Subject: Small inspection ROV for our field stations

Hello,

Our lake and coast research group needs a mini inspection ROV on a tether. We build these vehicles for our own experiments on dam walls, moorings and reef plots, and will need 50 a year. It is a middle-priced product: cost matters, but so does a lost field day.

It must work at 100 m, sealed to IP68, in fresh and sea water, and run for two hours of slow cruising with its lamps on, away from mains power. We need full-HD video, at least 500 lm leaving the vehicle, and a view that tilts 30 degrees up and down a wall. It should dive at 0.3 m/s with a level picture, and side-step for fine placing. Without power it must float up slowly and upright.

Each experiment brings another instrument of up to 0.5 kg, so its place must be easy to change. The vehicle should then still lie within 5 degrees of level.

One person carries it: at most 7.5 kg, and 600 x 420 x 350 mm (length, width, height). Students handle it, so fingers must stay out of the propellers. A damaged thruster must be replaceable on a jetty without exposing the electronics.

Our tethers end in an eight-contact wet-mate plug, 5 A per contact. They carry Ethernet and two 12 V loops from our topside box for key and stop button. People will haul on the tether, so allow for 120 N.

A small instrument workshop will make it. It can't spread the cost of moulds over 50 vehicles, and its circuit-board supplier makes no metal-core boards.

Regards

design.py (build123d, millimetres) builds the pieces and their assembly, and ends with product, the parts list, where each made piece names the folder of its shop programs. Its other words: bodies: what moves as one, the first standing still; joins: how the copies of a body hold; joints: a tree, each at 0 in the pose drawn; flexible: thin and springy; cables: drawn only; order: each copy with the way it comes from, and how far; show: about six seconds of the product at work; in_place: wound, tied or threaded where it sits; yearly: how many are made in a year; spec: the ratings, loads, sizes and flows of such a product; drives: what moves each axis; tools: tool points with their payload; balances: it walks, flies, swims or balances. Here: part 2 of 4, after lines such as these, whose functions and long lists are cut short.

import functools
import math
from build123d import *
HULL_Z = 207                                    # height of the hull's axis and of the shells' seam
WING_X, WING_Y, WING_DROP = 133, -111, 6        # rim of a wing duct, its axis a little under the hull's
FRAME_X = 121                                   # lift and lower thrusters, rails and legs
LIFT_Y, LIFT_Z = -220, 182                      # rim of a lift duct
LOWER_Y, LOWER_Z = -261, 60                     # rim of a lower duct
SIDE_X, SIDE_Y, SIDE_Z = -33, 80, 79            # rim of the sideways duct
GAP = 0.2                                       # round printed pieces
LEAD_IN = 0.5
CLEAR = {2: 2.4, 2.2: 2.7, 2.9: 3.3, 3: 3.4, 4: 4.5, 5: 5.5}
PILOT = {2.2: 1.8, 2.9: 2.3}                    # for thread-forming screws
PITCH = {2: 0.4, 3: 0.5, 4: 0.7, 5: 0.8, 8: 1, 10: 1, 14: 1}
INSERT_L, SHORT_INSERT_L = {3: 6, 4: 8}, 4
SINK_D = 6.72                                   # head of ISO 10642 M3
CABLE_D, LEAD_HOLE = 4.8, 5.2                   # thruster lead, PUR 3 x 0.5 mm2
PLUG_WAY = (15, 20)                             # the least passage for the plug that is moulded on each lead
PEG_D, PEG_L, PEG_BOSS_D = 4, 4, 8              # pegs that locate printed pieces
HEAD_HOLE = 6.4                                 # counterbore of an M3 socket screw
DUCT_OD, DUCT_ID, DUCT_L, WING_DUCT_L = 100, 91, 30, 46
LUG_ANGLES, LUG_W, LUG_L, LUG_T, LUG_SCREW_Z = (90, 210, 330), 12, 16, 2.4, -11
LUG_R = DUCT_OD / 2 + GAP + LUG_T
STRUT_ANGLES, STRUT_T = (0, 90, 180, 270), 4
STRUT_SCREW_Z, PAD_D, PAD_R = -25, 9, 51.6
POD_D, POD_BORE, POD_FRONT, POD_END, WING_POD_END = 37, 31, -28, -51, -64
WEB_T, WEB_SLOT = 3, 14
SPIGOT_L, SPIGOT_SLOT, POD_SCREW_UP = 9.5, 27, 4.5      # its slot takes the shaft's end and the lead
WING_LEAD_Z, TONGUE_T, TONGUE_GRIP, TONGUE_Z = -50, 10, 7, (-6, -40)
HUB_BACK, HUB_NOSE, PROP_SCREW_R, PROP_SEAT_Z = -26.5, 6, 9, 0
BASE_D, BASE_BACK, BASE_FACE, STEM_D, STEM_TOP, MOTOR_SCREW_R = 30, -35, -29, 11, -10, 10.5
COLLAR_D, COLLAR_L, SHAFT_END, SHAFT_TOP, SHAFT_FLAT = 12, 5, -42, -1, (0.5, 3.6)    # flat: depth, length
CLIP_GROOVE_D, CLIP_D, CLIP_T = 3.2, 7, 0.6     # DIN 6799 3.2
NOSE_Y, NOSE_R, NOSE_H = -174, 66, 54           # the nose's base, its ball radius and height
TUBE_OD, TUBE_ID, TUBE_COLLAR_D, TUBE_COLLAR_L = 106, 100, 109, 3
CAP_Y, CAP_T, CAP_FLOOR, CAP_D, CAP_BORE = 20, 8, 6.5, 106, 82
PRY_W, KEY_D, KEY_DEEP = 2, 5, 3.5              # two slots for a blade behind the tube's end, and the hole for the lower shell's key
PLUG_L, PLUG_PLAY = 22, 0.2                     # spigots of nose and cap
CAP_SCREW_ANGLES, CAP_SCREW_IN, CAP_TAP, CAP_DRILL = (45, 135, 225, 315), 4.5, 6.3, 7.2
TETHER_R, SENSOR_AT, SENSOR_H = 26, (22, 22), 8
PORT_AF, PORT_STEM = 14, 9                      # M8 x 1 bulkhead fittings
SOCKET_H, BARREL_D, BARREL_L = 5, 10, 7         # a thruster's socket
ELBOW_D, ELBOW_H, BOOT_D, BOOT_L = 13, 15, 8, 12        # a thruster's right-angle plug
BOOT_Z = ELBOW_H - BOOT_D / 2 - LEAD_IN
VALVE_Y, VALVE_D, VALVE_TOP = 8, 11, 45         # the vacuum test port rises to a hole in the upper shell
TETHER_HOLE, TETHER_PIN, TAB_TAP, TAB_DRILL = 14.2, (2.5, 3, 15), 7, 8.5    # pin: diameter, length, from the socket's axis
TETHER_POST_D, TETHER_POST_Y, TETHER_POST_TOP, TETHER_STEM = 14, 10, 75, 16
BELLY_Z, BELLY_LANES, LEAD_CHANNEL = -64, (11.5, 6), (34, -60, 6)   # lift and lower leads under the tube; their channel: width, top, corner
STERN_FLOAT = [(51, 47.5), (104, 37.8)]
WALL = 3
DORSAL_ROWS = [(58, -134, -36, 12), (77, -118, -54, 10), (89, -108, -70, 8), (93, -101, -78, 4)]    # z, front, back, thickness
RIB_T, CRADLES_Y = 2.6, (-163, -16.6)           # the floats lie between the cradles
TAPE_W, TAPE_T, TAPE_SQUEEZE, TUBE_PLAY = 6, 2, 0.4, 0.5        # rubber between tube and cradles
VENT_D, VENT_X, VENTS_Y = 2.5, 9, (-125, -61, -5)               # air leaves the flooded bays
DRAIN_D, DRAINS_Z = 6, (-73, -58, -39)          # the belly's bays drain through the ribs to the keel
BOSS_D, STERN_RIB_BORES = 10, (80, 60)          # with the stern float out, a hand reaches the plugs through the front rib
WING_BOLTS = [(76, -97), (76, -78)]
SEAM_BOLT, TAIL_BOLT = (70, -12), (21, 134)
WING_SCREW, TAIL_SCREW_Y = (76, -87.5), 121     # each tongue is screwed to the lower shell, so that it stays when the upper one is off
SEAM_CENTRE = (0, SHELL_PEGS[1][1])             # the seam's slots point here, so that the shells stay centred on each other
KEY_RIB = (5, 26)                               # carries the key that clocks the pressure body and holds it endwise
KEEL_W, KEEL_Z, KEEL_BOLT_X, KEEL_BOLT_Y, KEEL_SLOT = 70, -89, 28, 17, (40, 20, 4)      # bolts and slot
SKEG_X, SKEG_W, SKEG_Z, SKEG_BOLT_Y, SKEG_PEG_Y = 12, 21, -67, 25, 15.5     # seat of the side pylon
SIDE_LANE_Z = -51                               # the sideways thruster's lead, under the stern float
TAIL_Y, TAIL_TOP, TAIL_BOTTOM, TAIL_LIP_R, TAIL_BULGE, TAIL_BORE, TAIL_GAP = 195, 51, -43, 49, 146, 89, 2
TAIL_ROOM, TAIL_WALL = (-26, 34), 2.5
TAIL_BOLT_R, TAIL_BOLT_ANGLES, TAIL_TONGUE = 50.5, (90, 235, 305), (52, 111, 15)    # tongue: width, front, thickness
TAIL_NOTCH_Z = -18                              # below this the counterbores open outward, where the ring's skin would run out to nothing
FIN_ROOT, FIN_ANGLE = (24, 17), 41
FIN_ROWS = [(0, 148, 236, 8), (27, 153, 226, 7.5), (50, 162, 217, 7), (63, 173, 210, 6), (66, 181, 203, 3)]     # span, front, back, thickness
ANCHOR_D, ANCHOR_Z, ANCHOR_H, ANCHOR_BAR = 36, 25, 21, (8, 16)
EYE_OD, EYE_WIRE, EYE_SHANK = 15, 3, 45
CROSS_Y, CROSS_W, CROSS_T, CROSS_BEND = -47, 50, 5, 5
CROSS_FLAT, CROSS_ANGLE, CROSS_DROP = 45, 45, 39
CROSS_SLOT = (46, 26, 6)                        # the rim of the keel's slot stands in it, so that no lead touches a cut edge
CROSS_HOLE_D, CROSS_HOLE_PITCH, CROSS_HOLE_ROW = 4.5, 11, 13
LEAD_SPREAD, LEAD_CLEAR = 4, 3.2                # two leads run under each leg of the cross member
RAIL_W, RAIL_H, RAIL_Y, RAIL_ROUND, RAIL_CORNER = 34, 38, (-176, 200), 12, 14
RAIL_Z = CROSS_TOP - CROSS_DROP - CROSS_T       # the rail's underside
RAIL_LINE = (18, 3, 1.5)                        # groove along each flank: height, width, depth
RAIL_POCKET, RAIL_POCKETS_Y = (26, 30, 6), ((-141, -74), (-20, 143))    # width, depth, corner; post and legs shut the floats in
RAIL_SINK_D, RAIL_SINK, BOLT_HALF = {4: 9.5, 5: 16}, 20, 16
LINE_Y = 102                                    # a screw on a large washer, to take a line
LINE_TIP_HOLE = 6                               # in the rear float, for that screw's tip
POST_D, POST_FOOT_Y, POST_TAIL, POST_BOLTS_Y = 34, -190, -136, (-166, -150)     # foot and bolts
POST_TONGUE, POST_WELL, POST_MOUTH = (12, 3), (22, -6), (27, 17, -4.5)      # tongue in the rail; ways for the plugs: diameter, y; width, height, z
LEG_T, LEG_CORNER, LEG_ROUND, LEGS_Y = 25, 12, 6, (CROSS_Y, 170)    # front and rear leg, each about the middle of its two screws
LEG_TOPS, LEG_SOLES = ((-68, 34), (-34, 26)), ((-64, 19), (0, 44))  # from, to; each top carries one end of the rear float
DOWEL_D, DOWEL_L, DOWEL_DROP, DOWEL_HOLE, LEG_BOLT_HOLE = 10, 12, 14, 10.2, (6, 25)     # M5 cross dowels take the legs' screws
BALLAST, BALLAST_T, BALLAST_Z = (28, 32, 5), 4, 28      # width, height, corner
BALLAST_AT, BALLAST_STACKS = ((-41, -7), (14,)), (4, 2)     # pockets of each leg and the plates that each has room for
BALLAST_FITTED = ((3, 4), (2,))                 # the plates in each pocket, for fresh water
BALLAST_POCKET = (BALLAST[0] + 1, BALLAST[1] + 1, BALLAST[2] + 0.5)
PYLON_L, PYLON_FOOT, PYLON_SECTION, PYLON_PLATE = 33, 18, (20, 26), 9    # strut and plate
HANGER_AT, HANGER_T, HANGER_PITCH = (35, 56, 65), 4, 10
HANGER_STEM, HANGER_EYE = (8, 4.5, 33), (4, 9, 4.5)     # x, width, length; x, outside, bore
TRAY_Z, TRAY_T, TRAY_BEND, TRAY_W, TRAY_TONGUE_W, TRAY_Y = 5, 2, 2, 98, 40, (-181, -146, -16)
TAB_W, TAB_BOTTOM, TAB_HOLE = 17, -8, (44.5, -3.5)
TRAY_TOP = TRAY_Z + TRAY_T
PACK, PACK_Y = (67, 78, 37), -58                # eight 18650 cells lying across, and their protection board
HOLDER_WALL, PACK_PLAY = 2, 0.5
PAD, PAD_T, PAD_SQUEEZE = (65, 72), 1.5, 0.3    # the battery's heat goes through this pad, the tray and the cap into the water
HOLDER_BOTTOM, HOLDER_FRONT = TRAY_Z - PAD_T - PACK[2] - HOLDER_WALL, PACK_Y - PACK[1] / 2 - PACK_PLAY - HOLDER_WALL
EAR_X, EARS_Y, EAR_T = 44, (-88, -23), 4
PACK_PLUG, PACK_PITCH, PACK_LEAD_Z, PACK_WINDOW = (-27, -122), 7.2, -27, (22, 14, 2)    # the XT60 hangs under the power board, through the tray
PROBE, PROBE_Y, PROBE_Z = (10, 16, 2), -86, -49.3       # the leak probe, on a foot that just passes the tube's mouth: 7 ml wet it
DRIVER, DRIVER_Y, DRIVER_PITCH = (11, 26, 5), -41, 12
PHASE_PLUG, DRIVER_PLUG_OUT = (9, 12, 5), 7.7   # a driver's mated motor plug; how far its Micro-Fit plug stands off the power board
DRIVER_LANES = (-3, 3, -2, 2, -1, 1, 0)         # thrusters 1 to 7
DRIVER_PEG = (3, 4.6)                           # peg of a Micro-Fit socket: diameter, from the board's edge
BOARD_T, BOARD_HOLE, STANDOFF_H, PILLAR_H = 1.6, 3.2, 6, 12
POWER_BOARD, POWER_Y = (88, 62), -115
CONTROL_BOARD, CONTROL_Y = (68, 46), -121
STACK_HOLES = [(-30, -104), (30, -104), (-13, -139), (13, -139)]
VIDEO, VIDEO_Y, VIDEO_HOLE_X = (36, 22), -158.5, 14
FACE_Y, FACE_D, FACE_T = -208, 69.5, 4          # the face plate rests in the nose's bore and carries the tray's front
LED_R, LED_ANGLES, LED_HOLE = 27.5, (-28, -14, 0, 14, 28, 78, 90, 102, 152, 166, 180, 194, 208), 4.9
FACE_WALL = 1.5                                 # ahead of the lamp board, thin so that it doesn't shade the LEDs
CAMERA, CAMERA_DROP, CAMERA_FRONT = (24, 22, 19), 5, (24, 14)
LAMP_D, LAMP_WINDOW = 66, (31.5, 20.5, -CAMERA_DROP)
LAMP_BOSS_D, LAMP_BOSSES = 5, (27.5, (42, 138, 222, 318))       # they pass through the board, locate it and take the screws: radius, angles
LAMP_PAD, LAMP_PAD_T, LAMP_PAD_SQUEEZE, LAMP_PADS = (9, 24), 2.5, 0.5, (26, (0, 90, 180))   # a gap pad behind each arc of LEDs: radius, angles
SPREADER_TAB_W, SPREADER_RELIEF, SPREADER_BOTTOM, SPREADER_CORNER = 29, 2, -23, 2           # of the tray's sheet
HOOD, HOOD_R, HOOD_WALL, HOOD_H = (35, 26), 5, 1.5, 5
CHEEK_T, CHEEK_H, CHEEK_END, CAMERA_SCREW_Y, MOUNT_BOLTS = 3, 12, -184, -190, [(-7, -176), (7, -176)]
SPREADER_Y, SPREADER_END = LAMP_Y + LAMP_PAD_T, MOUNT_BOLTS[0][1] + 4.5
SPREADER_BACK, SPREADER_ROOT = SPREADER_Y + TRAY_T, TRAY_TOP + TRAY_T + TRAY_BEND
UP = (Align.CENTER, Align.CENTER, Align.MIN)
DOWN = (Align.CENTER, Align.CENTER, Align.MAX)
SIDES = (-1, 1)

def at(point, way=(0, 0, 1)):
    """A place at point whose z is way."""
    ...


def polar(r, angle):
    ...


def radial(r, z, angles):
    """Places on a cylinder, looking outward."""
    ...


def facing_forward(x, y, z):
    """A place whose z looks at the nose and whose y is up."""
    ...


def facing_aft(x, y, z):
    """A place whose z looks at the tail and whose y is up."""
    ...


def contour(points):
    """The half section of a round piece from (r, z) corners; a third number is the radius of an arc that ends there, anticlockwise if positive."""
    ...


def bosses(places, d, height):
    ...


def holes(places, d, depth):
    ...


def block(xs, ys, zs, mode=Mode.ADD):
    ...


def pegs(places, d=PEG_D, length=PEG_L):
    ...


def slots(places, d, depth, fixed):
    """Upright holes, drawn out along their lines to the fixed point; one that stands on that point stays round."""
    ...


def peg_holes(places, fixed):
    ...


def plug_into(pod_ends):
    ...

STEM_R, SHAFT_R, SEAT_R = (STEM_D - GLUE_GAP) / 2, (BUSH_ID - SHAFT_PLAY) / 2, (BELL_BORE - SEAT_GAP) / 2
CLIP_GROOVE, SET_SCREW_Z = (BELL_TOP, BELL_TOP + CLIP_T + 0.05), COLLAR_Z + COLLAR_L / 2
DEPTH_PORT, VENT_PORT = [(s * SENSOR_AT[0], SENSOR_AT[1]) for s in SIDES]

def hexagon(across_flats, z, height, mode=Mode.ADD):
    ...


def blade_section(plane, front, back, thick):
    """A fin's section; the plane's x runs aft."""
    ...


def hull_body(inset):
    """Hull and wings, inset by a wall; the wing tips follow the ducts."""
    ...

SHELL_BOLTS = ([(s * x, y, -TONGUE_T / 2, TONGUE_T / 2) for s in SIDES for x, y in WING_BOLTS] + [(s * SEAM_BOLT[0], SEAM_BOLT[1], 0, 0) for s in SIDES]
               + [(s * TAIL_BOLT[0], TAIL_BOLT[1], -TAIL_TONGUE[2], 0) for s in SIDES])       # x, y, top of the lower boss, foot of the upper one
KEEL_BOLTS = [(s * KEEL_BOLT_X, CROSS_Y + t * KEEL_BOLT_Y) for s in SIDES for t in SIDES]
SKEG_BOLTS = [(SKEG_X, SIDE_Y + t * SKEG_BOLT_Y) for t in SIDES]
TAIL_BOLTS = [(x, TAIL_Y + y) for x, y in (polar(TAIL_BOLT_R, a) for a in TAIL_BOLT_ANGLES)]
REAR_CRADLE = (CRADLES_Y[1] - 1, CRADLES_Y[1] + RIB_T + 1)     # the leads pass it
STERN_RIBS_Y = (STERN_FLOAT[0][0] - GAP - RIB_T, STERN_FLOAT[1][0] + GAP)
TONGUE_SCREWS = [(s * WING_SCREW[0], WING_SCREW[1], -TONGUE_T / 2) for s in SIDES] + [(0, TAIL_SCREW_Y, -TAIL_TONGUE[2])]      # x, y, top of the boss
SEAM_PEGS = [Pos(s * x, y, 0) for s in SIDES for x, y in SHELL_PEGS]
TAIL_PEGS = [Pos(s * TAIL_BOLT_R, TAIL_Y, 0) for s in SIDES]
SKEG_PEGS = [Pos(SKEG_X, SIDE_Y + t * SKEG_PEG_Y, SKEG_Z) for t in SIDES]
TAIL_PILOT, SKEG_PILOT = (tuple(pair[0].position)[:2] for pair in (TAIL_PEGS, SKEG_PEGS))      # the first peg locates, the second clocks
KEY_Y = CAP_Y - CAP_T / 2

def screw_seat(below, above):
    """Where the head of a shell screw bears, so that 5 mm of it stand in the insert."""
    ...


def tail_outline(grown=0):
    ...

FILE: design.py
@functools.cache
def hull_shell():
    """Both shells in one, with cradles and bosses."""
    tail_ribs = (TAIL_TONGUE[1] + 4, TAIL_BOLT[1] - RIB_T / 2)
    with BuildPart() as ribs:
        for y in (*CRADLES_Y, *STERN_RIBS_Y, *tail_ribs):
            block((-WING_X, WING_X), (y, y + RIB_T), (-100, 100))
        block((-KEY_RIB[0] / 2, KEY_RIB[0] / 2), (CAP_Y - KEY_RIB[1], CAP_Y), (-100, 0))
        with Locations(*[(x, y, 0) for x, y, _, _ in SHELL_BOLTS]):
            Cylinder(BOSS_D / 2, 120)
        with Locations(*TONGUE_SCREWS):
            Cylinder(BOSS_D / 2, 50, align=DOWN)
        with Locations(*SEAM_PEGS):
            Cylinder(PEG_BOSS_D / 2, 120)
        bosses([Pos(x, y, KEEL_Z) for x, y in KEEL_BOLTS] + [Pos(x, y, SKEG_Z) for x, y in SKEG_BOLTS], BOSS_D + 1, INSERT_L[4] + 4)
        add(hull_body(WALL / 2), mode=Mode.INTERSECT)
    with BuildPart() as shell:
        add(hull_body(0))
        loft([blade_section(Plane((0, 0, z), x_dir=(0, 1, 0), z_dir=(0, 0, 1)), *row) for z, *row in DORSAL_ROWS])
        with BuildSketch(Plane.XY.offset(KEEL_Z)):
            with Locations((0, CROSS_Y)):
                RectangleRounded(KEEL_W, CROSS_W, 6)
        extrude(amount=20)
        with BuildSketch(Plane.XY.offset(SKEG_Z)):
            with Locations((SKEG_X, SIDE_Y)):
                SlotCenterToCenter(2 * SKEG_BOLT_Y, SKEG_W, rotation=90)
        extrude(amount=25)
        add(hull_body(WALL), mode=Mode.SUBTRACT)
        add(ribs.part)
        holes([facing_forward(0, NOSE_Y, 0)], TUBE_OD + 2 * TUBE_PLAY, CAP_Y - NOSE_Y + 1)
        holes([facing_forward(0, y - 1, 0) for y in CRADLES_Y], TUBE_OD + 2 * (TAPE_T - TAPE_SQUEEZE), RIB_T + 2)
        for y, bore in zip(STERN_RIBS_Y, STERN_RIB_BORES):
            holes([facing_forward(0, y - 1, 0)], bore, RIB_T + 1 + GAP)
        holes([facing_forward(0, y - 1, z) for y, z in zip((CRADLES_Y[1], *STERN_RIBS_Y), DRAINS_Z)], DRAIN_D, RIB_T + 2)
        holes([facing_forward(x, y - 1, z) for y in tail_ribs for x, z in ((-11, -26), (11, -26), (0, 26))], DRAIN_D, RIB_T + 2)     # water and air pass the tail's ribs
        revolve(Pos(0, TAIL_Y, 0) * contour([(0, TAIL_BOTTOM), *tail_outline(TAIL_GAP), (0, TAIL_TOP)]), Axis((0, TAIL_Y, 0), (0, 0, 1)), mode=Mode.SUBTRACT)
        for s in SIDES:     # slots for the wing ducts' tongues, ways for the wing leads
            block((s * (WING_BOLTS[0][0] - BOSS_D / 2 - 1.5), s * WING_X), (WING_Y - TONGUE_Z[0] - GAP, WING_Y - TONGUE_Z[1] + GAP), (-TONGUE_T / 2, TONGUE_T / 2), Mode.SUBTRACT)
            block((s * (TUBE_OD / 2 + 10), s * WING_X), [WING_Y - WING_LEAD_Z + t * (LEAD_HOLE + 1) / 2 for t in SIDES], (-WING_DROP - 3, 0), Mode.SUBTRACT)
            block((s * TUBE_OD / 2, s * (SEAM_BOLT[0] - BOSS_D / 2 - GAP)), REAR_CRADLE, (-WING_DROP - 4, 0), Mode.SUBTRACT)
        block((-TAIL_TONGUE[0] / 2 - GAP, TAIL_TONGUE[0] / 2 + GAP), (TAIL_TONGUE[1] - GAP, TAIL_Y), (-TAIL_TONGUE[2], 0), Mode.SUBTRACT)
    return shell.part


def make_upper_shell():
    with BuildPart() as shell:
        add(hull_shell())
        split(bisect_by=Plane.XY, keep=Keep.TOP)
        holes([at((x, y, above), (0, 0, -1)) for x, y, _, above in SHELL_BOLTS], 4, INSERT_L[3] + 2)
        peg_holes(SEAM_PEGS, SEAM_CENTRE)
        holes([Pos(0, CAP_Y + TETHER_POST_Y, TETHER_POST_TOP)], TETHER_POST_D + 3, 40)
        holes([Pos(VENT_PORT[0], CAP_Y + VALVE_Y, TETHER_POST_TOP)], VALVE_D + 3, 40)
        holes([Pos(s * VENT_X, y, TETHER_POST_TOP) for s in SIDES for y in VENTS_Y], VENT_D, TETHER_POST_TOP - TUBE_OD / 2)
    return shell.part


def make_lower_shell():
    with BuildPart() as shell:
        add(hull_shell())
        split(bisect_by=Plane.XY, keep=Keep.BOTTOM)
        pegs(SEAM_PEGS)
        pegs([Pos(0, KEY_Y, -CAP_D / 2 - 2 * TUBE_PLAY)], KEY_D - 2 * GAP, KEY_DEEP + TUBE_PLAY)
        peg_holes(SKEG_PEGS, SKEG_PILOT)
        holes([Pos(*place) for place in TONGUE_SCREWS], 4, INSERT_L[3] + 2)
        slots([Pos(x, y, 0) for x, y, _, _ in SHELL_BOLTS], CLEAR[3], 30, SEAM_CENTRE)
        holes([Pos(x, y, screw_seat(below, above)) for x, y, below, above in SHELL_BOLTS], HEAD_HOLE, 60)
        holes([at((x, y, KEEL_Z), (0, 0, -1)) for x, y in KEEL_BOLTS] + [at((x, y, SKEG_Z), (0, 0, -1)) for x, y in SKEG_BOLTS], 5, INSERT_L[4] + 2)
        with BuildSketch(Plane((0, CROSS_Y, KEEL_Z))):      # a rim that locates the cross member
            RectangleRounded(CROSS_SLOT[0] - 2 * GAP, CROSS_SLOT[1] - 2 * GAP, CROSS_SLOT[2] - GAP)
        extrude(amount=-PEG_L)
        chamfer(shell.faces().sort_by(Axis.Z)[0].edges(), LEAD_IN)
        with BuildSketch(Plane((0, CROSS_Y, KEEL_Z - PEG_L))):      # the frame's leads come in here, and the hull drains
            RectangleRounded(*KEEL_SLOT)
        extrude(amount=20, mode=Mode.SUBTRACT)
        with BuildSketch(Plane((SKEG_X, SIDE_Y, SKEG_Z))):
            SlotOverall(PLUG_WAY[1], PLUG_WAY[0], rotation=90)
        extrude(amount=25, mode=Mode.SUBTRACT)
        block([s * LEAD_CHANNEL[0] / 2 for s in SIDES], REAR_CRADLE, (BELLY_Z - 4, -40), Mode.SUBTRACT)
        block((-4, 9), (STERN_RIBS_Y[0] - 1, STERN_FLOAT[0][0]), (SIDE_LANE_Z - 6, -20), Mode.SUBTRACT)
    return shell.part


@functools.cache
def tail_ring():
    """The double-walled ring of the tail, about its own axis."""
    bore, lip = TAIL_BORE / 2, (TAIL_LIP_R - TAIL_BORE / 2) / 2
    with BuildPart() as room:
        revolve(contour([(bore + TAIL_WALL, TAIL_ROOM[0]), (TAIL_LIP_R + 2, TAIL_ROOM[0]), (TAIL_LIP_R + 2, TAIL_ROOM[1], TAIL_BULGE), (bore + TAIL_WALL, TAIL_ROOM[1])]), Axis.Z)
        with Locations(*[polar(TAIL_BOLT_R, a) for a in TAIL_BOLT_ANGLES]):
            Cylinder(BOSS_D / 2, 200, mode=Mode.SUBTRACT)
        with Locations(*[(peg.position.X, 0) for peg in TAIL_PEGS]):
            Cylinder(BOSS_D / 2, 4 * PEG_L, mode=Mode.SUBTRACT)
    with BuildPart() as ring:
        revolve(contour([(bore, TAIL_TOP), (bore, TAIL_BOTTOM), *tail_outline()]), Axis.Z)
        fillet(ring.edges().filter_by(GeomType.CIRCLE).filter_by(lambda edge: edge.is_closed), lip - 0.4)
    return ring.part, room.part


def make_upper_tail():
    ring, room = tail_ring()
    span = Vector(math.cos(math.radians(FIN_ANGLE)), 0, math.sin(math.radians(FIN_ANGLE)))
    with BuildPart() as fin:
        loft([blade_section(Plane(Vector(FIN_ROOT[0], 0, FIN_ROOT[1]) + span * s, x_dir=(0, 1, 0), z_dir=span), *row) for s, *row in FIN_ROWS])
        holes([Pos(0, TAIL_Y, 100)], TAIL_BORE + 2, 200)
    with BuildPart() as tail:
        with Locations((0, TAIL_Y, 0)):
            add(ring)
        add([fin.part, mirror(fin.part, Plane.YZ, mode=Mode.PRIVATE)])
        block((-ANCHOR_BAR[0] / 2, ANCHOR_BAR[0] / 2), (TAIL_Y - TAIL_BORE / 2 - 1, TAIL_Y + TAIL_BORE / 2 + 1), (ANCHOR_Z - ANCHOR_BAR[1], ANCHOR_Z))
        bosses([Pos(0, TAIL_Y, ANCHOR_Z - ANCHOR_BAR[1])], ANCHOR_D - 12, ANCHOR_BAR[1])
        with Locations((0, TAIL_Y, 0)):
            add(room, mode=Mode.SUBTRACT)
        split(bisect_by=Plane.XY, keep=Keep.TOP)
        holes([Pos(0, TAIL_Y, ANCHOR_Z)], CLEAR[5], ANCHOR_BAR[1])
        peg_holes(TAIL_PEGS, TAIL_PILOT)
        holes([at((x, y, 0), (0, 0, -1)) for x, y in TAIL_BOLTS], 4, INSERT_L[3] + 2)
        holes([Pos(0, TAIL_Y, 0) * p for p in radial(TAIL_BORE / 2 + TAIL_WALL + 1, TAIL_ROOM[1] - 3, (160, 270, 20))], 3, 5)     # the ring floods and drains
    return tail.part


def make_lower_tail():
    ring, room = tail_ring()
    with BuildPart() as tail:
        with Locations((0, TAIL_Y, 0)):
            add(ring)
            add(room, mode=Mode.SUBTRACT)
        split(bisect_by=Plane.XY, keep=Keep.BOTTOM)
        with BuildSketch():
            with Locations((0, (TAIL_TONGUE[1] + TAIL_Y) / 2)):
                RectangleRounded(TAIL_TONGUE[0], TAIL_Y - TAIL_TONGUE[1], 5)
            with Locations((0, TAIL_Y)):
                Circle(TAIL_BORE / 2 + 1, mode=Mode.SUBTRACT)
        extrude(amount=-TAIL_TONGUE[2])
        slots([Pos(x, y, 0) for x, y in TAIL_BOLTS], CLEAR[3], 30, TAIL_PILOT)
        slots([Pos(s * TAIL_BOLT[0], TAIL_BOLT[1], 0) for s in SIDES], CLEAR[3], 30, SEAM_CENTRE)
        holes([Pos(0, TAIL_SCREW_Y, 0)], CLEAR[3], 30)
        holes([Pos(0, TAIL_SCREW_Y, 0)], HEAD_HOLE, TAIL_TONGUE[2] - TONGUE_GRIP)
        pegs(TAIL_PEGS)
        holes([Pos(x, y, screw_seat(0, 0)) for x, y in TAIL_BOLTS], HEAD_HOLE, 60)
        with Locations(*[Pos(x, y, TAIL_NOTCH_Z) * Rot(Z=angle) for (x, y), angle in zip(TAIL_BOLTS, TAIL_BOLT_ANGLES)]):
            Box(BOSS_D, HEAD_HOLE, TAIL_NOTCH_Z - TAIL_BOTTOM, align=(Align.MIN, Align.CENTER, Align.MAX), mode=Mode.SUBTRACT)
        holes([Pos(0, TAIL_Y, 0) * p for p in radial(TAIL_BORE / 2 + TAIL_WALL + 1, TAIL_ROOM[0] + 2, (160, 270, 20))], 3, 5)
    return tail.part


ANCHOR_OUTSIDE = [(ANCHOR_D / 2 - 3, ANCHOR_H), (ANCHOR_D / 2, ANCHOR_H - 3, -3), (ANCHOR_D / 2, LEAD_IN), (ANCHOR_D / 2 - LEAD_IN, 0)]


def make_tether_anchor():
    with BuildPart() as anchor:
        revolve(contour(ANCHOR_OUTSIDE + [(CLEAR[5] / 2, 0), (CLEAR[5] / 2, ANCHOR_H)]), Axis.Z)
    return anchor.part


# ================================================================ frame
CROSS_RUN = CROSS_DROP / math.tan(math.radians(CROSS_ANGLE))
CROSS_END = FRAME_X + RAIL_W / 2
RAIL_BOLTS_Y = [y + t * BOLT_HALF for y in LEGS_Y for t in SIDES]
LINE_TIPS_Y = [s * (LINE_Y - sum(RAIL_POCKETS_Y[1]) / 2) for s in SIDES]      # from the rear float's middle
SLOPE_X = CROSS_FLAT + (CROSS_RUN - CROSS_T * math.tan(math.radians(CROSS_ANGLE / 2))) / 2
SLOPES = [Location(Plane((s * SLOPE_X, 0, -(CROSS_DROP + CROSS_T) / 2), x_dir=(0, 1, 0), z_dir=(s * math.sin(math.radians(CROSS_ANGLE)), 0, math.cos(math.radians(CROSS_ANGLE)))))
          for s in SIDES]       # the middle of each slanted leg of the cross member


def make_cross_member():
    """A hat section; z = 0 on its top."""
    skew = CROSS_T * math.tan(math.radians(CROSS_ANGLE / 2))
    top = [(CROSS_FLAT, 0), (CROSS_FLAT + CROSS_RUN, -CROSS_DROP), (CROSS_END, -CROSS_DROP)]
    under = [(CROSS_END, -CROSS_DROP - CROSS_T), (CROSS_FLAT + CROSS_RUN - skew, -CROSS_DROP - CROSS_T), (CROSS_FLAT - skew, -CROSS_T)]
    with BuildPart() as member:
        with BuildSketch(Plane.XZ) as section:
            Polygon(*top, *under, *[(-x, z) for x, z in reversed(top + under)], align=None)
            for (x, z), radius in ((top[0], CROSS_BEND + CROSS_T), (top[1], CROSS_BEND), (under[1], CROSS_BEND + CROSS_T), (under[2], CROSS_BEND)):
                fillet([v for v in section.vertices() if math.dist((abs(v.X), v.Y), (x, z)) < 0.01], radius)
        extrude(amount=CROSS_W / 2, both=True)
        holes([Pos(x, y - CROSS_Y, 0) for x, y in KEEL_BOLTS], CLEAR[4], CROSS_T)
        holes([Pos(s * FRAME_X, t * BOLT_HALF, -CROSS_DROP) for s in SIDES for t in SIDES], CLEAR[5], CROSS_T)
        with BuildSketch():
            RectangleRounded(*CROSS_SLOT)
        extrude(amount=-CROSS_T, mode=Mode.SUBTRACT)
        for slope in SLOPES:        # rows of holes for accessories
            holes([slope * Pos(t * CROSS_HOLE_ROW, k * CROSS_HOLE_PITCH, CROSS_T) for t in SIDES for k in (-1, 0, 1)], CROSS_HOLE_D, 2 * CROSS_T)
    return member.part


def make_side_rail():
    """z = 0 on its underside, y as in the vehicle."""
    wide, deep, corner = RAIL_POCKET
    with BuildPart() as rail:
        with BuildSketch():
            with Locations((0, sum(RAIL_Y) / 2)):
                RectangleRounded(RAIL_W, RAIL_Y[1] - RAIL_Y[0], RAIL_CORNER)
        extrude(amount=RAIL_H)
        fillet(rail.faces().sort_by(Axis.Z)[-1].edges(), RAIL_ROUND)
        for s in SIDES:
            block((s * RAIL_W / 2, s * (RAIL_W / 2 - RAIL_LINE[2])), RAIL_Y, (RAIL_LINE[0], RAIL_LINE[0] + RAIL_LINE[1]), Mode.SUBTRACT)
        block((-RAIL_W, RAIL_W), (CROSS_Y - CROSS_W / 2 - GAP, CROSS_Y + CROSS_W / 2 + GAP), (0, CROSS_T), Mode.SUBTRACT)
        with BuildSketch():
            for front, back in RAIL_POCKETS_Y:
                with Locations((0, (front + back) / 2)):
                    RectangleRounded(wide, back - front, corner)
        extrude(amount=deep, mode=Mode.SUBTRACT)
        block([s * (POST_TONGUE[0] / 2 + GAP) for s in SIDES], (RAIL_Y[0], RAIL_POCKETS_Y[0][0] + corner), (0, POST_TONGUE[1]), Mode.SUBTRACT)
        for d, ys in ((4, POST_BOLTS_Y), (5, RAIL_BOLTS_Y)):
            holes([Pos(0, y, RAIL_H) for y in ys], CLEAR[d], RAIL_H)
            holes([Pos(0, y, RAIL_H) for y in ys], RAIL_SINK_D[d], RAIL_SINK)
        holes([Pos(0, LINE_Y, RAIL_H)], 4, RAIL_H - deep)
    return rail.part


def rail_float(front, back):
    wide, deep, corner = RAIL_POCKET
    with BuildPart() as foam:
        with BuildSketch():
            RectangleRounded(wide - GAP, back - front - GAP, corner - GAP / 2)
        extrude(amount=deep)
    return foam.part


def make_front_rail_float():
    return rail_float(*RAIL_POCKETS_Y[0])


def make_rear_rail_float():
    """Either hole takes the line screw's tip, so it goes in any way round."""
    deep = RAIL_POCKET[1]
    with BuildPart() as foam:
        add(rail_float(*RAIL_POCKETS_Y[1]))
        holes([Pos(0, y, deep) for y in LINE_TIPS_Y], LINE_TIP_HOLE, deep)
    return foam.part


def leg_outline(k, side):
    """k is 0 for the front leg and 1 for the rear one; x runs aft on the right side and forward on the left."""
    corners = [(side * x, 0) for x in LEG_SOLES[k]] + [(side * x, RAIL_Z) for x in reversed(LEG_TOPS[k])]
    with BuildSketch() as outline:
        Polygon(*corners[::side], align=None)
        fillet(outline.vertices().group_by(Axis.Y)[0], LEG_CORNER)
    return outline.sketch


def leg(k, side):
    """Lying flat: y = 0 at its sole, z = 0 on its outer face, which has the ballast pockets and the dowels' holes."""
    pockets = [Pos(side * x, BALLAST_Z, 0) for x in BALLAST_AT[k]]
    with BuildPart() as plate:
        extrude(leg_outline(k, side), LEG_T, dir=(0, 0, -1))
        fillet([e for face in plate.faces().filter_by(Axis.Z) for e in face.edges() if e.center().Y < RAIL_Z - 1], LEG_ROUND)
        with BuildSketch():
            with Locations(*pockets):
                RectangleRounded(*BALLAST_POCKET)
        extrude(amount=-BALLAST_STACKS[k] * BALLAST_T, mode=Mode.SUBTRACT)
        holes(pockets, 5, LEG_T)
        holes([Pos(t * BOLT_HALF, RAIL_Z - DOWEL_DROP, 0) for t in SIDES], DOWEL_HOLE, (LEG_T + DOWEL_L) / 2)
        holes([at((t * BOLT_HALF, RAIL_Z, -LEG_T / 2), (0, 1, 0)) for t in SIDES], *LEG_BOLT_HOLE)
    return plate.part


def make_left_front_leg():
    return leg(0, -1)


def make_right_front_leg():
    return leg(0, 1)


def make_left_rear_leg():
    return leg(1, -1)


def make_right_rear_leg():
    return leg(1, 1)


def make_ballast_plate():
    with BuildPart() as plate:
        with BuildSketch():
            RectangleRounded(*BALLAST)
            Circle(CLEAR[4] / 2, mode=Mode.SUBTRACT)
        extrude(amount=BALLAST_T)
    return plate.part


def make_right_post():
    """Leans forward from the lower thruster's axis, at its origin, to the lift thruster; both leads leave by its open tail."""
    top, lean, shelf = LIFT_Z + POD_END - LOWER_Z, LIFT_Y - POST_FOOT_Y, RAIL_Z - LOWER_Z
    front, tail = LOWER_Y - POD_END - POST_FOOT_Y, POST_TAIL - POST_FOOT_Y
    rail_front = RAIL_Y[0] - POST_FOOT_Y - 0.5

    def column(d, z0, z1):
        return [Pos(0, lean * z / top, z) * Face(Wire.make_circle(d / 2)) for z in (z0, z1)]

    with BuildPart() as post:
        loft(column(POST_D, 0, top))
        block((-POD_D, POD_D), (-2 * POD_D, front), (0, POD_D / 2 + 1), Mode.SUBTRACT)
        with Locations(facing_forward(0, tail, 0)):
            add(Solid.revolve(contour([(0, 0), (POD_D / 2 - 3, 0), (POD_D / 2, 3, 3), (POD_D / 2, tail - front), (0, tail - front)]).face(), 360, Axis.Z))
        loft(column(POST_D - 2 * WALL, POD_D / 2 + WALL + 1, top - WALL), mode=Mode.SUBTRACT)
        holes([facing_forward(0, front + WALL, 0)], POD_BORE, tail - front - 2 * WALL)
        holes([Pos(0, POST_WELL[1], POD_D / 2 + WALL + 1.5)], POST_WELL[0], POD_D / 2 + WALL + 1.5)       # the lift thruster's lead turns here
        block((4 - RAIL_W / 2, RAIL_W / 2 - 4), (rail_front, tail - 1), (shelf - INSERT_L[4] - 2, shelf))
        block((-POD_D, POD_D), (rail_front, tail), (shelf, POD_D), Mode.SUBTRACT)
        block([s * POST_TONGUE[0] / 2 for s in SIDES], (rail_front, RAIL_POCKETS_Y[0][0] - POST_FOOT_Y - 1), (shelf, shelf + POST_TONGUE[1]))
        chamfer(post.edges().filter_by(Axis.Z).filter_by(lambda edge: abs(edge.length - POST_TONGUE[1]) < 0.01).group_by(Axis.Y)[-1], 2 * LEAD_IN)
        holes([Pos(0, y - POST_FOOT_Y, shelf + POST_TONGUE[1]) for y in POST_BOLTS_Y], 5, INSERT_L[4] + 3)
        with BuildSketch(Plane(facing_forward(0, tail, POST_MOUTH[2]))):
            SlotOverall(*POST_MOUTH[:2])
        extrude(amount=2 * WALL, mode=Mode.SUBTRACT)
        plug_into([Pos(0, lean, top) * Rot(Z=90), facing_forward(0, front, 0)])
    return post.part


def make_left_post():
    with BuildPart() as post:
        add(mirror(make_right_post(), Plane.YZ, mode=Mode.PRIVATE))
    return post.part


PYLON_X = SIDE_X - POD_END


def make_side_pylon():
    """Closes the sideways thruster's pod, at its origin, and hangs it under the hull."""
    top, top_x = HULL_Z + SKEG_Z - SIDE_Z, SKEG_X - PYLON_X
    hanger = Vector(HANGER_AT) - (PYLON_X, SIDE_Y, SIDE_Z)
    with BuildPart() as pylon:
        bosses([at((0, 0, 0), (1, 0, 0))], POD_D, PYLON_L)
        fillet(pylon.edges().sort_by(Axis.X)[-1], 5)
        for x, z in ((PYLON_FOOT, 0), (top_x, top)):
            with BuildSketch(Plane((x, 0, z))):
                SlotOverall(PYLON_SECTION[1], PYLON_SECTION[0], rotation=90)
        loft()
        with BuildSketch(Plane((top_x, 0, top - PYLON_PLATE))):
            SlotCenterToCenter(2 * SKEG_BOLT_Y, SKEG_W + 2, rotation=90)
        extrude(amount=PYLON_PLATE)
        holes([at((PYLON_L - WALL - 2, 0, 0), (1, 0, 0))], POD_BORE, PYLON_L - 2 * WALL - 2)
        block((hanger.X - 5, hanger.X + HANGER_PITCH + 4), (hanger.Y + HANGER_T, -8), (hanger.Z - 4.5, hanger.Z + 6))
        for x, z in ((PYLON_FOOT, 0), (top_x, top)):
            with BuildSketch(Plane((x, 0, z))):
                SlotOverall(PLUG_WAY[1], PLUG_WAY[0], rotation=90)
        loft(mode=Mode.SUBTRACT)
        pegs([Pos(top_x, t * SKEG_PEG_Y, top) for t in SIDES])
        slots([Pos(top_x, y - SIDE_Y, top) for _, y in SKEG_BOLTS], CLEAR[4], PYLON_PLATE, (top_x, -SKEG_PEG_Y))
        holes([at(hanger + (k * HANGER_PITCH, 0, 0), (0, -1, 0)) for k in (0, 1)], PILOT[2.9], 14)
        plug_into([Location(Plane((0, 0, 0), x_dir=(0, 1, 0), z_dir=(-1, 0, 0)))])
    return pylon.part

def make_hanger():
    """Takes a sample line or a shackle; origin at its first screw."""
    stem_x, stem_w, drop = HANGER_STEM
    with BuildPart() as hanger:
        with BuildSketch():
            with Locations((HANGER_PITCH / 2, 0)):
                SlotCenterToCenter(HANGER_PITCH, HANGER_EYE[1] - 1)
            with Locations((stem_x, -drop / 2)):
                Rectangle(stem_w, drop)
            with Locations(((HANGER_EYE[0] + stem_x) / 2, -drop)):
                SlotCenterToCenter(stem_x - HANGER_EYE[0], HANGER_EYE[1])
            with Locations((0, 0), (HANGER_PITCH, 0)):
                Circle(CLEAR[2.9] / 2, mode=Mode.SUBTRACT)
            with Locations((HANGER_EYE[0], -drop)):
                Circle(HANGER_EYE[2] / 2, mode=Mode.SUBTRACT)
        extrude(amount=-HANGER_T)
    return hanger.part


# ================================================================ electronics
TAB_Y = CAP_Y - CAP_T - PLUG_L                  # the tabs' rear face, on the cap's spigot
TRAY_OUTLINE = [(TRAY_TONGUE_W / 2, TRAY_Y[0]), (TRAY_TONGUE_W / 2, TRAY_Y[1]), (TRAY_W / 2, TRAY_Y[1]), (TRAY_W / 2, TAB_Y - TRAY_T - TRAY_BEND),
                (TRAY_W / 2 - TAB_W, TAB_Y - TRAY_T - TRAY_BEND), (TRAY_W / 2 - TAB_W, TRAY_Y[2])]
EAR_BOLTS = [(s * EAR_X, y) for s in SIDES for y in EARS_Y]
VIDEO_HOLES = [(s * VIDEO_HOLE_X, VIDEO_Y) for s in SIDES]
CLINCH_HOLE, CLINCH_NUT = 4.2, (6.3, 1.5, 0.9)      # self-clinching M3: hole; nut's diameter, height and shank
CLINCH_PLACES = STACK_HOLES + VIDEO_HOLES + EAR_BOLTS + MOUNT_BOLTS
LAMP_HOLES = [polar(LAMP_BOSSES[0], angle) for angle in LAMP_BOSSES[1]]


def make_tray():
    bend_y, bend_z = TAB_Y - TRAY_T - TRAY_BEND, TRAY_Z - TRAY_BEND
    with BuildPart() as tray:
        with BuildSketch(Plane.XY.offset(TRAY_Z)):
            Polygon(*TRAY_OUTLINE, *[(-x, y) for x, y in reversed(TRAY_OUTLINE)], align=None)
        extrude(amount=TRAY_T)
        for x in (-TRAY_W / 2, TRAY_W / 2 - TAB_W):     # tabs, bent down
            with BuildSketch(Plane.YZ.offset(x)):
                with Locations((bend_y, bend_z)):
                    Circle(TRAY_BEND + TRAY_T)
                    Circle(TRAY_BEND, mode=Mode.SUBTRACT)
                    Rectangle(10, 10, align=Align.MIN, mode=Mode.INTERSECT)
                with Locations((TAB_Y - TRAY_T, TAB_BOTTOM)):
                    Rectangle(TRAY_T, bend_z - TAB_BOTTOM, align=Align.MIN)
            extrude(amount=TAB_W)
        holes([at((s * TAB_HOLE[0], TAB_Y, TAB_HOLE[1]), (0, 1, 0)) for s in SIDES], CLEAR[3], TRAY_T)
        holes([Pos(x, y, TRAY_TOP) for x, y in CLINCH_PLACES], CLINCH_HOLE, TRAY_T)
        with BuildSketch(Plane((*PACK_PLUG, TRAY_Z))):
            RectangleRounded(*PACK_WINDOW)
        extrude(amount=TRAY_T, mode=Mode.SUBTRACT)
    return tray.part


def pack_shape(grown, deep):
    """The battery's shape, hanging under z = 0."""
    with BuildPart() as pack:
        with BuildSketch(Plane.XZ) as section:
            Rectangle(PACK[0] + 2 * grown, deep, align=(Align.CENTER, Align.MAX))
            fillet(section.vertices().group_by(Axis.Y)[0], 3 + grown)
        extrude(amount=PACK[1] / 2 + grown, both=True)
    return pack.part


def make_battery():
    return pack_shape(0, PACK[2])


def make_battery_pad():
    with BuildPart() as pad:
        Box(*PAD, PAD_T + PAD_SQUEEZE, align=DOWN)
    return pad.part


def make_battery_holder():
    with BuildPart() as holder:
        add(pack_shape(PACK_PLAY + HOLDER_WALL, TRAY_Z - HOLDER_BOTTOM))
        with BuildSketch():
            with Locations(*[(0, y - PACK_Y) for y in EARS_Y]):
                SlotCenterToCenter(2 * EAR_X, 9)
        extrude(amount=-EAR_T)
        add(pack_shape(PACK_PLAY, PAD_T + PACK[2]), mode=Mode.SUBTRACT)
        holes([Pos(x, y - PACK_Y, 0) for x, y in EAR_BOLTS], CLEAR[3], EAR_T)
        for x in (PACK_PLUG[0], -PACK_PLUG[0]):     # notches for the battery's leads and its thermistor's
            block([x + s * (PACK_PITCH / 2 + 2.6) for s in SIDES], (-PACK[1], 0), (PACK_LEAD_Z - 3 - TRAY_Z, 0), Mode.SUBTRACT)
        block([s * PROBE[0] / 2 for s in SIDES], [PROBE_Y - PACK_Y + s * PROBE[1] / 2 for s in SIDES], (HOLDER_BOTTOM - TRAY_Z, PROBE_Z + PROBE[2] - TRAY_Z))
        with BuildSketch(Plane.XY.offset(-PACK[2])):        # window
            with Locations((0, 10)):
                RectangleRounded(PACK[0] - 20, PACK[1] / 2, 5)
        extrude(amount=-2 * HOLDER_WALL, mode=Mode.SUBTRACT)
    return holder.part


def make_camera_mount():
    """Face plate with the lamp holes; the lamp board lies in its hollow back, whose rim locates the heat spreader, and two cheeks hold the camera."""
    inner, rear, floor = CAMERA[0] / 2 + GAP / 2, FACE_Y + FACE_T, FACE_Y + FACE_WALL
    with BuildPart() as mount:
        bosses([facing_forward(0, SPREADER_BACK, 0)], FACE_D, SPREADER_BACK - FACE_Y)
        chamfer(mount.faces().sort_by(Axis.Y)[0].edges(), 2 * LEAD_IN)
        holes([facing_aft(0, SPREADER_BACK, 0)], LAMP_D + 2 * GAP, SPREADER_BACK - floor)
        chamfer(mount.faces().sort_by(Axis.Y)[-1].inner_wires().edges(), LEAD_IN)
        pegs([facing_aft(x, floor, z) for x, z in LAMP_HOLES], LAMP_BOSS_D, SPREADER_Y - floor)
        block([s * (inner + CHEEK_T) for s in SIDES], (floor, rear), [s * CAMERA[2] / 2 - CAMERA_DROP for s in SIDES])      # the camera's seat
        with BuildSketch(Plane(facing_forward(0, FACE_Y, -CAMERA_DROP))):       # locates the hood
            RectangleRounded(HOOD[0] - 2 * (HOOD_WALL + GAP), HOOD[1] - 2 * (HOOD_WALL + GAP), HOOD_R - HOOD_WALL - GAP)
        extrude(amount=1.5)
        for s in SIDES:
            block((s * inner, s * (inner + CHEEK_T)), (rear, CHEEK_END), [k * CHEEK_H / 2 - CAMERA_DROP for k in SIDES])
        with BuildSketch(Plane(facing_forward(0, rear, -CAMERA_DROP))):
            Rectangle(CAMERA_FRONT[0] + GAP, CAMERA_FRONT[1] + 2 * GAP)
        extrude(amount=2 * FACE_T, mode=Mode.SUBTRACT)
        holes([facing_forward(x, FACE_Y, z) for x, z in (polar(LED_R, a) for a in LED_ANGLES)], LED_HOLE, FACE_WALL)
        holes([facing_aft(x, SPREADER_Y, z) for x, z in LAMP_HOLES], PILOT[2.2], SPREADER_Y - FACE_Y - 0.6)
        holes([at((s * (inner + CHEEK_T), CAMERA_SCREW_Y, -CAMERA_DROP), (s, 0, 0)) for s in SIDES], CLEAR[2], CHEEK_T)
    return mount.part


def spreader_outline(tab_end):
    """A horseshoe round the camera, open below for the lamp board's plug and coil; its tab reaches down to tab_end."""
    with BuildSketch() as outline:
        Circle(LAMP_D / 2)
        with Locations((0, SPREADER_BOTTOM)):
            Rectangle(LAMP_D, LAMP_D, align=(Align.CENTER, Align.MAX), mode=Mode.SUBTRACT)
        with Locations((0, SPREADER_ROOT)):
            Rectangle(SPREADER_TAB_W + 2 * SPREADER_RELIEF, LAMP_D, align=(Align.CENTER, Align.MAX), mode=Mode.SUBTRACT)
            with GridLocations(SPREADER_TAB_W + SPREADER_RELIEF, 0, 2, 1):
                Circle(SPREADER_RELIEF / 2, mode=Mode.SUBTRACT)
            if tab_end < SPREADER_ROOT:
                Rectangle(SPREADER_TAB_W, SPREADER_ROOT - tab_end, align=(Align.CENTER, Align.MAX))
        fillet(outline.vertices().group_by(Axis.Y)[0], SPREADER_CORNER)
    return outline.sketch


def make_heat_spreader():
    """Carries the camera mount, and leads the lamps' heat from the gap pads into the tray."""
    bend_y = SPREADER_BACK + TRAY_BEND
    with BuildPart() as spreader:
        extrude(facing_forward(0, SPREADER_BACK, 0) * spreader_outline(SPREADER_ROOT), TRAY_T, dir=(0, -1, 0))
        with BuildSketch(Plane.YZ):     # the tab, bent aft
            with Locations((bend_y, SPREADER_ROOT)):
                Circle(TRAY_BEND + TRAY_T)
                Circle(TRAY_BEND, mode=Mode.SUBTRACT)
                Rectangle(10, 10, align=Align.MAX, mode=Mode.INTERSECT)
            with Locations((bend_y, TRAY_TOP)):
                Rectangle(SPREADER_END - bend_y, TRAY_T, align=Align.MIN)
        extrude(amount=SPREADER_TAB_W / 2, both=True)
        holes([facing_aft(x, SPREADER_BACK, z) for x, z in LAMP_HOLES], CLEAR[2.2], TRAY_T)
        holes([Pos(x, y, TRAY_TOP + TRAY_T) for x, y in MOUNT_BOLTS], CLEAR[3], TRAY_T)
    return spreader.part


def make_lamp_pad():
    with BuildPart() as pad:
        Box(*LAMP_PAD, LAMP_PAD_T + LAMP_PAD_SQUEEZE, align=UP)
    return pad.part


def make_camera_hood():
    """Keeps the lamps' light off the lens."""
    with BuildPart() as hood:
        with BuildSketch():
            RectangleRounded(*HOOD, HOOD_R)
            RectangleRounded(HOOD[0] - 2 * HOOD_WALL, HOOD[1] - 2 * HOOD_WALL, HOOD_R - HOOD_WALL, mode=Mode.SUBTRACT)
        extrude(amount=HOOD_H)
    return hood.part


def make_camera():
    """z = 0 at the face plate's back."""
    with BuildPart() as camera:
        Box(CAMERA[0], CAMERA[2], CAMERA[1], align=DOWN)
        Box(*CAMERA_FRONT, FACE_T + 0.5, align=UP)
        holes([Pos(0, 0, FACE_T + 0.5)], 10, 0.6)
        holes([at((s * CAMERA[0] / 2, 0, FACE_Y + FACE_T - CAMERA_SCREW_Y), (s, 0, 0)) for s in SIDES], 2, 4)
    return camera.part


def make_lamp_board():
    with BuildPart() as board:
        with BuildSketch():
            Circle(LAMP_D / 2)
            with Locations((0, LAMP_WINDOW[2])):
                RectangleRounded(*LAMP_WINDOW[:2], 1, mode=Mode.SUBTRACT)
            with Locations(*LAMP_HOLES):
                Circle(LAMP_BOSS_D / 2 + GAP, mode=Mode.SUBTRACT)
        extrude(amount=BOARD_T)
    return board.part


def stack_board(size, y):
    with BuildPart() as board:
        with BuildSketch():
            RectangleRounded(*size, 2)
            with Locations(*[(x, hole_y - y) for x, hole_y in STACK_HOLES]):
                Circle(BOARD_HOLE / 2, mode=Mode.SUBTRACT)
        extrude(amount=BOARD_T)
    return board.part


def make_power_board():
    with BuildPart() as board:
        add(stack_board(POWER_BOARD, POWER_Y))
        holes([Pos(lane * DRIVER_PITCH, POWER_BOARD[1] / 2 - DRIVER_PEG[1], BOARD_T) for lane in DRIVER_LANES], DRIVER_PEG[0], BOARD_T)
    return board.part


def make_control_board():
    return stack_board(CONTROL_BOARD, CONTROL_Y)


def make_video_module():
    with BuildPart() as module:
        Box(*VIDEO, BOARD_T, align=UP)
        Box(VIDEO[0] / 2, VIDEO[1] - 2, 6, align=UP)
        holes([Pos(x, 0, BOARD_T) for x, _ in VIDEO_HOLES], BOARD_HOLE, BOARD_T)
    return module.part


def make_motor_driver():
    """With the keyed plug of its thruster's socket mated at the back."""
    with BuildPart() as driver:
        add(make_pad(DRIVER, 1))
        with Locations((0, (DRIVER[1] + PHASE_PLUG[1]) / 2, 0)):
            Box(*PHASE_PLUG, align=UP)
    return driver.part


def make_pad(size, edge):
    """A sleeved or potted unit."""
    with BuildPart() as pad:
        Box(*size, align=UP)
        fillet(pad.edges().filter_by(Axis.Y), edge)
    return pad.part


# ================================================================ standard parts
def make_socket_screw(d, length):
    head, key = {2: (3.8, 1.5), 3: (5.5, 2.5), 4: (7, 3), 5: (8.5, 4)}[d]
    with BuildPart() as screw:
        revolve(contour([(0, -length), (0.39 * d, -length), (d / 2, 0.12 * d - length), (d / 2, 0), (head / 2, 0), (head / 2, 0.9 * d), (0.45 * head, d), (0, d)]), Axis.Z)
        hexagon(key, d, -0.55 * d, Mode.SUBTRACT)
    return screw.part


def make_countersunk_screw(length):
    with BuildPart() as screw:
        revolve(contour([(0, -length), (1.2, -length), (1.5, 0.3 - length), (1.5, 1.5 - SINK_D / 2), (SINK_D / 2, 0), (0, 0)]), Axis.Z)
        hexagon(2, 0, -1.3, Mode.SUBTRACT)
    return screw.part


def make_button_screw(length):
    with BuildPart() as screw:
        revolve(contour([(0, -length), (1.15, -length), (1.5, 0.36 - length), (1.5, 0), (2.85, 0), (2.85, 0.25), (1.15, 1.65, 3), (0, 1.65)]), Axis.Z)
        hexagon(2, 1.65, -1.1, Mode.SUBTRACT)
    return screw.part


def make_tapping_screw(d, length):
    head, high = 0.95 * d, 0.83 * d
    with BuildPart() as screw:
        revolve(contour([(0, -length), (0.1 * d, -length), (d / 2, 0.8 * d - length), (d / 2, 0), (head, 0), (head, 0.58 * high), (0.65 * head, high), (0, high)]), Axis.Z)
        with Locations((0, 0, high)):
            with PolarLocations(0, 2, angular_range=180):
                Box(d, 0.25 * d, high / 2, align=DOWN, mode=Mode.SUBTRACT)
    return screw.part


def make_set_screw(length):
    with BuildPart() as screw:
        revolve(contour([(0, -length), (1.15, -length), (1.5, 0.36 - length), (1.5, 0), (0, 0)]), Axis.Z)
        hexagon(1.5, 0, -1.5, Mode.SUBTRACT)
    return screw.part


def make_clip():
    """Open toward +x."""
    with BuildPart() as clip:
        with BuildSketch():
            Circle(CLIP_D / 2)
            Circle(CLIP_GROOVE_D / 2, mode=Mode.SUBTRACT)
            Polygon((0, -1.35), (1.2, -1.35), (CLIP_D / 2, -1.6), (CLIP_D / 2, 1.6), (1.2, 1.35), (0, 1.35), align=None, mode=Mode.SUBTRACT)
        extrude(amount=CLIP_T)
    return clip.part


def make_lock_nut():
    with BuildPart() as nut:
        hexagon(8, 0, 4.7)
        revolve(contour([(0, 4.7), (3.75, 4.7), (3.2, 6.2), (0, 6.2)]), Axis.Z)
        holes([Pos(0, 0, 6.2)], 5, 6.2)
    return nut.part


def make_cable_tie():
    """Through two of the cross member's holes and round the leads under it."""
    wide, thick, top, lead_y = 2.5, 1, CROSS_T / 2, LEAD_SPREAD + CABLE_D / 2
    side, bottom = CROSS_HOLE_ROW - math.sqrt(CROSS_HOLE_D ** 2 - wide ** 2) / 2, -top - LEAD_CLEAR - CABLE_D / 2
    half = [(side, top), (side, -top), (lead_y, bottom)]
    with BuildPart() as tie:
        with BuildSketch(Plane.XZ):
            loop = Polygon(*half, *[(-x, z) for x, z in reversed(half)], align=None, mode=Mode.PRIVATE)
            offset(loop, thick)
            add(loop, mode=Mode.SUBTRACT)
        extrude(amount=wide / 2, both=True)
        with Locations((side - thick, 0, -top - thick)):
            Box(3.6, 4.7, 5, align=DOWN)
    return tie.part


def make_sleeve(bore, outside, z0, z1):
    with BuildPart() as sleeve:
        revolve(contour([(bore / 2, z0), (outside / 2, z0), (outside / 2, z1), (bore / 2, z1)]), Axis.Z)
    return sleeve.part


def make_clinch_nut():
    d, high, shank = CLINCH_NUT
    with BuildPart() as nut:
        revolve(contour([(1.5, -shank), (CLINCH_HOLE / 2, -shank), (CLINCH_HOLE / 2, 0), (d / 2, 0), (d / 2, high), (1.5, high)]), Axis.Z)
    return nut.part


def make_o_ring(bore, cord):
    with BuildPart() as ring:
        Torus((bore + cord) / 2, cord / 2)
    return ring.part


def make_pillar():
    flats, stud, undercut = 5.5, 6, 1.5 * PITCH[3]
    with BuildPart() as pillar:
        Cylinder(0.59 * flats, PILLAR_H, align=UP)
        chamfer(pillar.edges().filter_by(GeomType.CIRCLE), 0.08 * flats)
        with BuildSketch():
            RegularPolygon(flats / 2, 6, major_radius=False, rotation=30)
        extrude(amount=PILLAR_H, mode=Mode.INTERSECT)
        holes([Pos(0, 0, PILLAR_H)], 3, stud)
        Cylinder(1.5 - 0.65 * PITCH[3], undercut, align=DOWN)
        bosses([Pos(0, 0, -stud)], 3, stud - undercut)
        chamfer(pillar.edges().group_by(Axis.Z)[0], 0.6 * PITCH[3])
    return pillar.part


def make_cross_dowel():
    """z = 0 at its slotted end; the screw comes along x."""
    with BuildPart() as barrel:
        Cylinder(DOWEL_D / 2, DOWEL_L, align=DOWN)
        chamfer(barrel.edges().filter_by(GeomType.CIRCLE), LEAD_IN)
        holes([at((DOWEL_D, 0, -DOWEL_L / 2), (1, 0, 0))], 5, 2 * DOWEL_D)
        Box(2 * DOWEL_D, 1.5, 3, mode=Mode.SUBTRACT)
    return barrel.part


def make_relief_valve():
    """A banjo on a hollow bolt; z = 0 at its seat, the test port rises along y."""
    rise = VALVE_TOP - VENT_PORT[1]
    with BuildPart() as valve:
        Cylinder(4, PORT_STEM, align=DOWN)
        Cylinder(PORT_AF / 2 + 1, 2 * VALVE_Y, align=UP)
        hexagon(PORT_AF - 2, 2 * VALVE_Y, 3)
        bosses([at((0, 0, VALVE_Y), (0, 1, 0))], VALVE_D, rise)
        holes([at((0, rise, VALVE_Y), (0, 1, 0))], 6, 6)
    return valve.part


def make_depth_sensor():
    with BuildPart() as sensor:
        hexagon(PORT_AF, 0, SENSOR_H)
        Cylinder(4, PORT_STEM, align=DOWN)
        holes([Pos(0, 0, SENSOR_H)], 3.5, 2)
    return sensor.part


def make_thruster_socket():
    """Its three contacts lie in a keyed well."""
    with BuildPart() as socket:
        Cylinder(4, PORT_STEM, align=DOWN)
        hexagon(PORT_AF, 0, SOCKET_H)
        bosses([Pos(0, 0, SOCKET_H)], BARREL_D, BARREL_L)
        holes([Pos(0, 0, SOCKET_H + BARREL_L)], BARREL_D - 3, BARREL_L - 2)
        block((-0.6, 0.6), (BARREL_D / 2 - 2.3, BARREL_D / 2 - 1), (SOCKET_H + 2, SOCKET_H + BARREL_L))
    return socket.part


def make_thruster_plug():
    """z = 0 at the mouth of its coupling nut; the elbow swivels, and the lead leaves along x."""
    with BuildPart() as plug:
        Cylinder(ELBOW_D / 2, ELBOW_H, align=UP)
        fillet(plug.edges().sort_by(Axis.Z)[-1], 2)
        with PolarLocations(ELBOW_D / 2, 12):
            Cylinder(0.4, BARREL_L - 1, align=UP, mode=Mode.SUBTRACT)
        bosses([at((0, 0, BOOT_Z), (1, 0, 0))], BOOT_D, BOOT_L)
        holes([Pos(0, 0, BARREL_L - LEAD_IN)], BARREL_D, BARREL_L)
    return plug.part


def make_tether_socket():
    """Right-angle bulkhead socket with its cap on; z = 0 at its seat, the post rises along y."""
    rise = TETHER_POST_TOP - TETHER_R
    with BuildPart() as socket:
        Cylinder(7, TETHER_STEM, align=DOWN)
        Cylinder(10, 3, align=UP)
        block((-3, 3), (0, -TETHER_PIN[2]), (0, 3))
        with Locations((0, -TETHER_PIN[2], 0)):     # a lug, whose pin keeps the post upright, well outside the O-ring
            Cylinder(3, 3, align=UP)
            Cylinder(TETHER_PIN[0] / 2, TETHER_PIN[1], align=DOWN)
        Box(TETHER_POST_D, TETHER_POST_D, TETHER_POST_Y + TETHER_POST_D / 2 + 0.5, align=UP)
        bosses([at((0, 0, TETHER_POST_Y), (0, 1, 0))], TETHER_POST_D - 1, rise - 2)
        with BuildSketch(Plane(at((0, rise - 20, TETHER_POST_Y), (0, 1, 0)))):
            Circle(TETHER_POST_D / 2)
            with PolarLocations(TETHER_POST_D / 2, 12):
                Circle(0.4, mode=Mode.SUBTRACT)
        extrude(amount=20)
    return socket.part


def make_socket_nut():
    with BuildPart() as nut:
        hexagon(18, 0, 4)
        holes([Pos(0, 0, 4)], 14, 4)
    return nut.part


def make_eye_bolt():
    with BuildPart() as eye:
        Cylinder(2.5, EYE_SHANK, align=DOWN)
        Cylinder(4.5, 2.5, align=UP)
        with Locations((0, 0, EYE_OD / 2 + 0.5)):
            Torus((EYE_OD - EYE_WIRE) / 2, EYE_WIRE / 2, rotation=(90, 0, 0))
    return eye.part


# ================================================================ where everything stands
HULL = Pos(0, 0, HULL_Z)
THRUSTERS = ["left wing", "right wing", "left lift", "right lift", "left lower", "right lower", "side"]
AXES = ([facing_forward(s * WING_X, WING_Y, HULL_Z - WING_DROP) for s in SIDES] + [Pos(s * FRAME_X, LIFT_Y, LIFT_Z) for s in SIDES]
        + [facing_forward(s * FRAME_X, LOWER_Y, LOWER_Z) for s in SIDES] + [Location(Plane((SIDE_X, SIDE_Y, SIDE_Z), x_dir=(0, 1, 0), z_dir=(-1, 0, 0)))])
DUCTS = [axis * Rot(Z=turn) for axis, turn in zip(AXES, (0, 0, 90, 0, 0, 0, 0))]            # clocked for the guards' lugs
PODS = [axis * Rot(Z=turn) for axis, turn in zip(AXES, (90, -90, -90, 90, 180, 180, 0))]    # clocked for the leads
ROTORS = [axis * Rot(Z=turn) for axis, turn in zip(AXES, (0, 60, 0, 0, 30, 30, 0))]
POD_ENDS = [WING_POD_END] * 2 + [POD_END] * 5
BUSHES = [pod * seat for pod in PODS for seat in (Pos(0, 0, STEM_TOP), at((0, 0, BASE_BACK), (0, 0, -1)))]
SET_SCREWS = [rotor * radial(SHAFT_R - SHAFT_FLAT[0] + 4, SET_SCREW_Z, (0,))[0] for rotor in ROTORS]
MOTOR_SCREWS = [pod * at((s * MOTOR_SCREW_R, 0, BASE_BACK - WEB_T), (0, 0, -1)) for pod in PODS for s in SIDES]
PROP_SCREWS = [rotor * Pos(0, s * PROP_SCREW_R, PROP_SEAT_Z) for rotor in ROTORS for s in SIDES]
GUARD_INSERTS = [duct * p for duct in DUCTS for p in radial(DUCT_OD / 2, LUG_SCREW_Z, LUG_ANGLES)]
GUARD_SCREWS = [duct * p for duct in DUCTS for p in radial(LUG_R, LUG_SCREW_Z, LUG_ANGLES)]
STRUT_SCREWS = [duct * p for duct in DUCTS[2:] for p in radial(PAD_R, STRUT_SCREW_Z, STRUT_ANGLES)]
POD_SCREWS = [pod * p for pod, end in zip(PODS, POD_ENDS) for p in radial(POD_D / 2, end + POD_SCREW_UP, (0, 180))]

NOSE, TUBE, CAP = (HULL * facing_forward(0, y, 0) for y in (NOSE_Y, CAP_Y - CAP_T, CAP_Y))
CAP_SCREWS = [TUBE * p for p in radial(TUBE_OD / 2, CAP_SCREW_IN, CAP_SCREW_ANGLES)]
LAMP_SCREWS = [HULL * at((x, SPREADER_BACK, z), (0, 1, 0)) for x, z in LAMP_HOLES]
LEG_NAMES = ["Left front leg-1", "Right front leg-1", "Left rear leg-1", "Right rear leg-1"]
LEGS = [(k, s, Location(Plane((s * (FRAME_X + LEG_T / 2), y, 0), x_dir=(0, s, 0), z_dir=(s, 0, 0)))) for k, y in enumerate(LEGS_Y) for s in SIDES]
POCKETS = [(plates, place * Pos(s * x, BALLAST_Z, -BALLAST_STACKS[k] * BALLAST_T))      # on the floor of each
           for k, s, place in LEGS for x, plates in zip(BALLAST_AT[k], BALLAST_FITTED[k])]
DOWELS = [place * Pos(t * BOLT_HALF, RAIL_Z - DOWEL_DROP, (DOWEL_L - LEG_T) / 2) * Rot(Z=90) for _, _, place in LEGS for t in SIDES]
RAIL_SEAT_Z = RAIL_Z + RAIL_H - RAIL_SINK
WING_LANE_X = (65, 58)      # a wing's lead passes the floats, then the cap
LANES = [(s * WING_LANE_X[1], -WING_DROP) for s in SIDES] + [(s * x, BELLY_Z) for x in BELLY_LANES for s in SIDES] + [(0, SIDE_LANE_Z)]     # x and z at which each lead comes to the cap


def port(place, depth=0):
    """On the cap's wet face, looking aft."""
    return HULL * facing_aft(place[0], CAP_Y - depth, place[1])
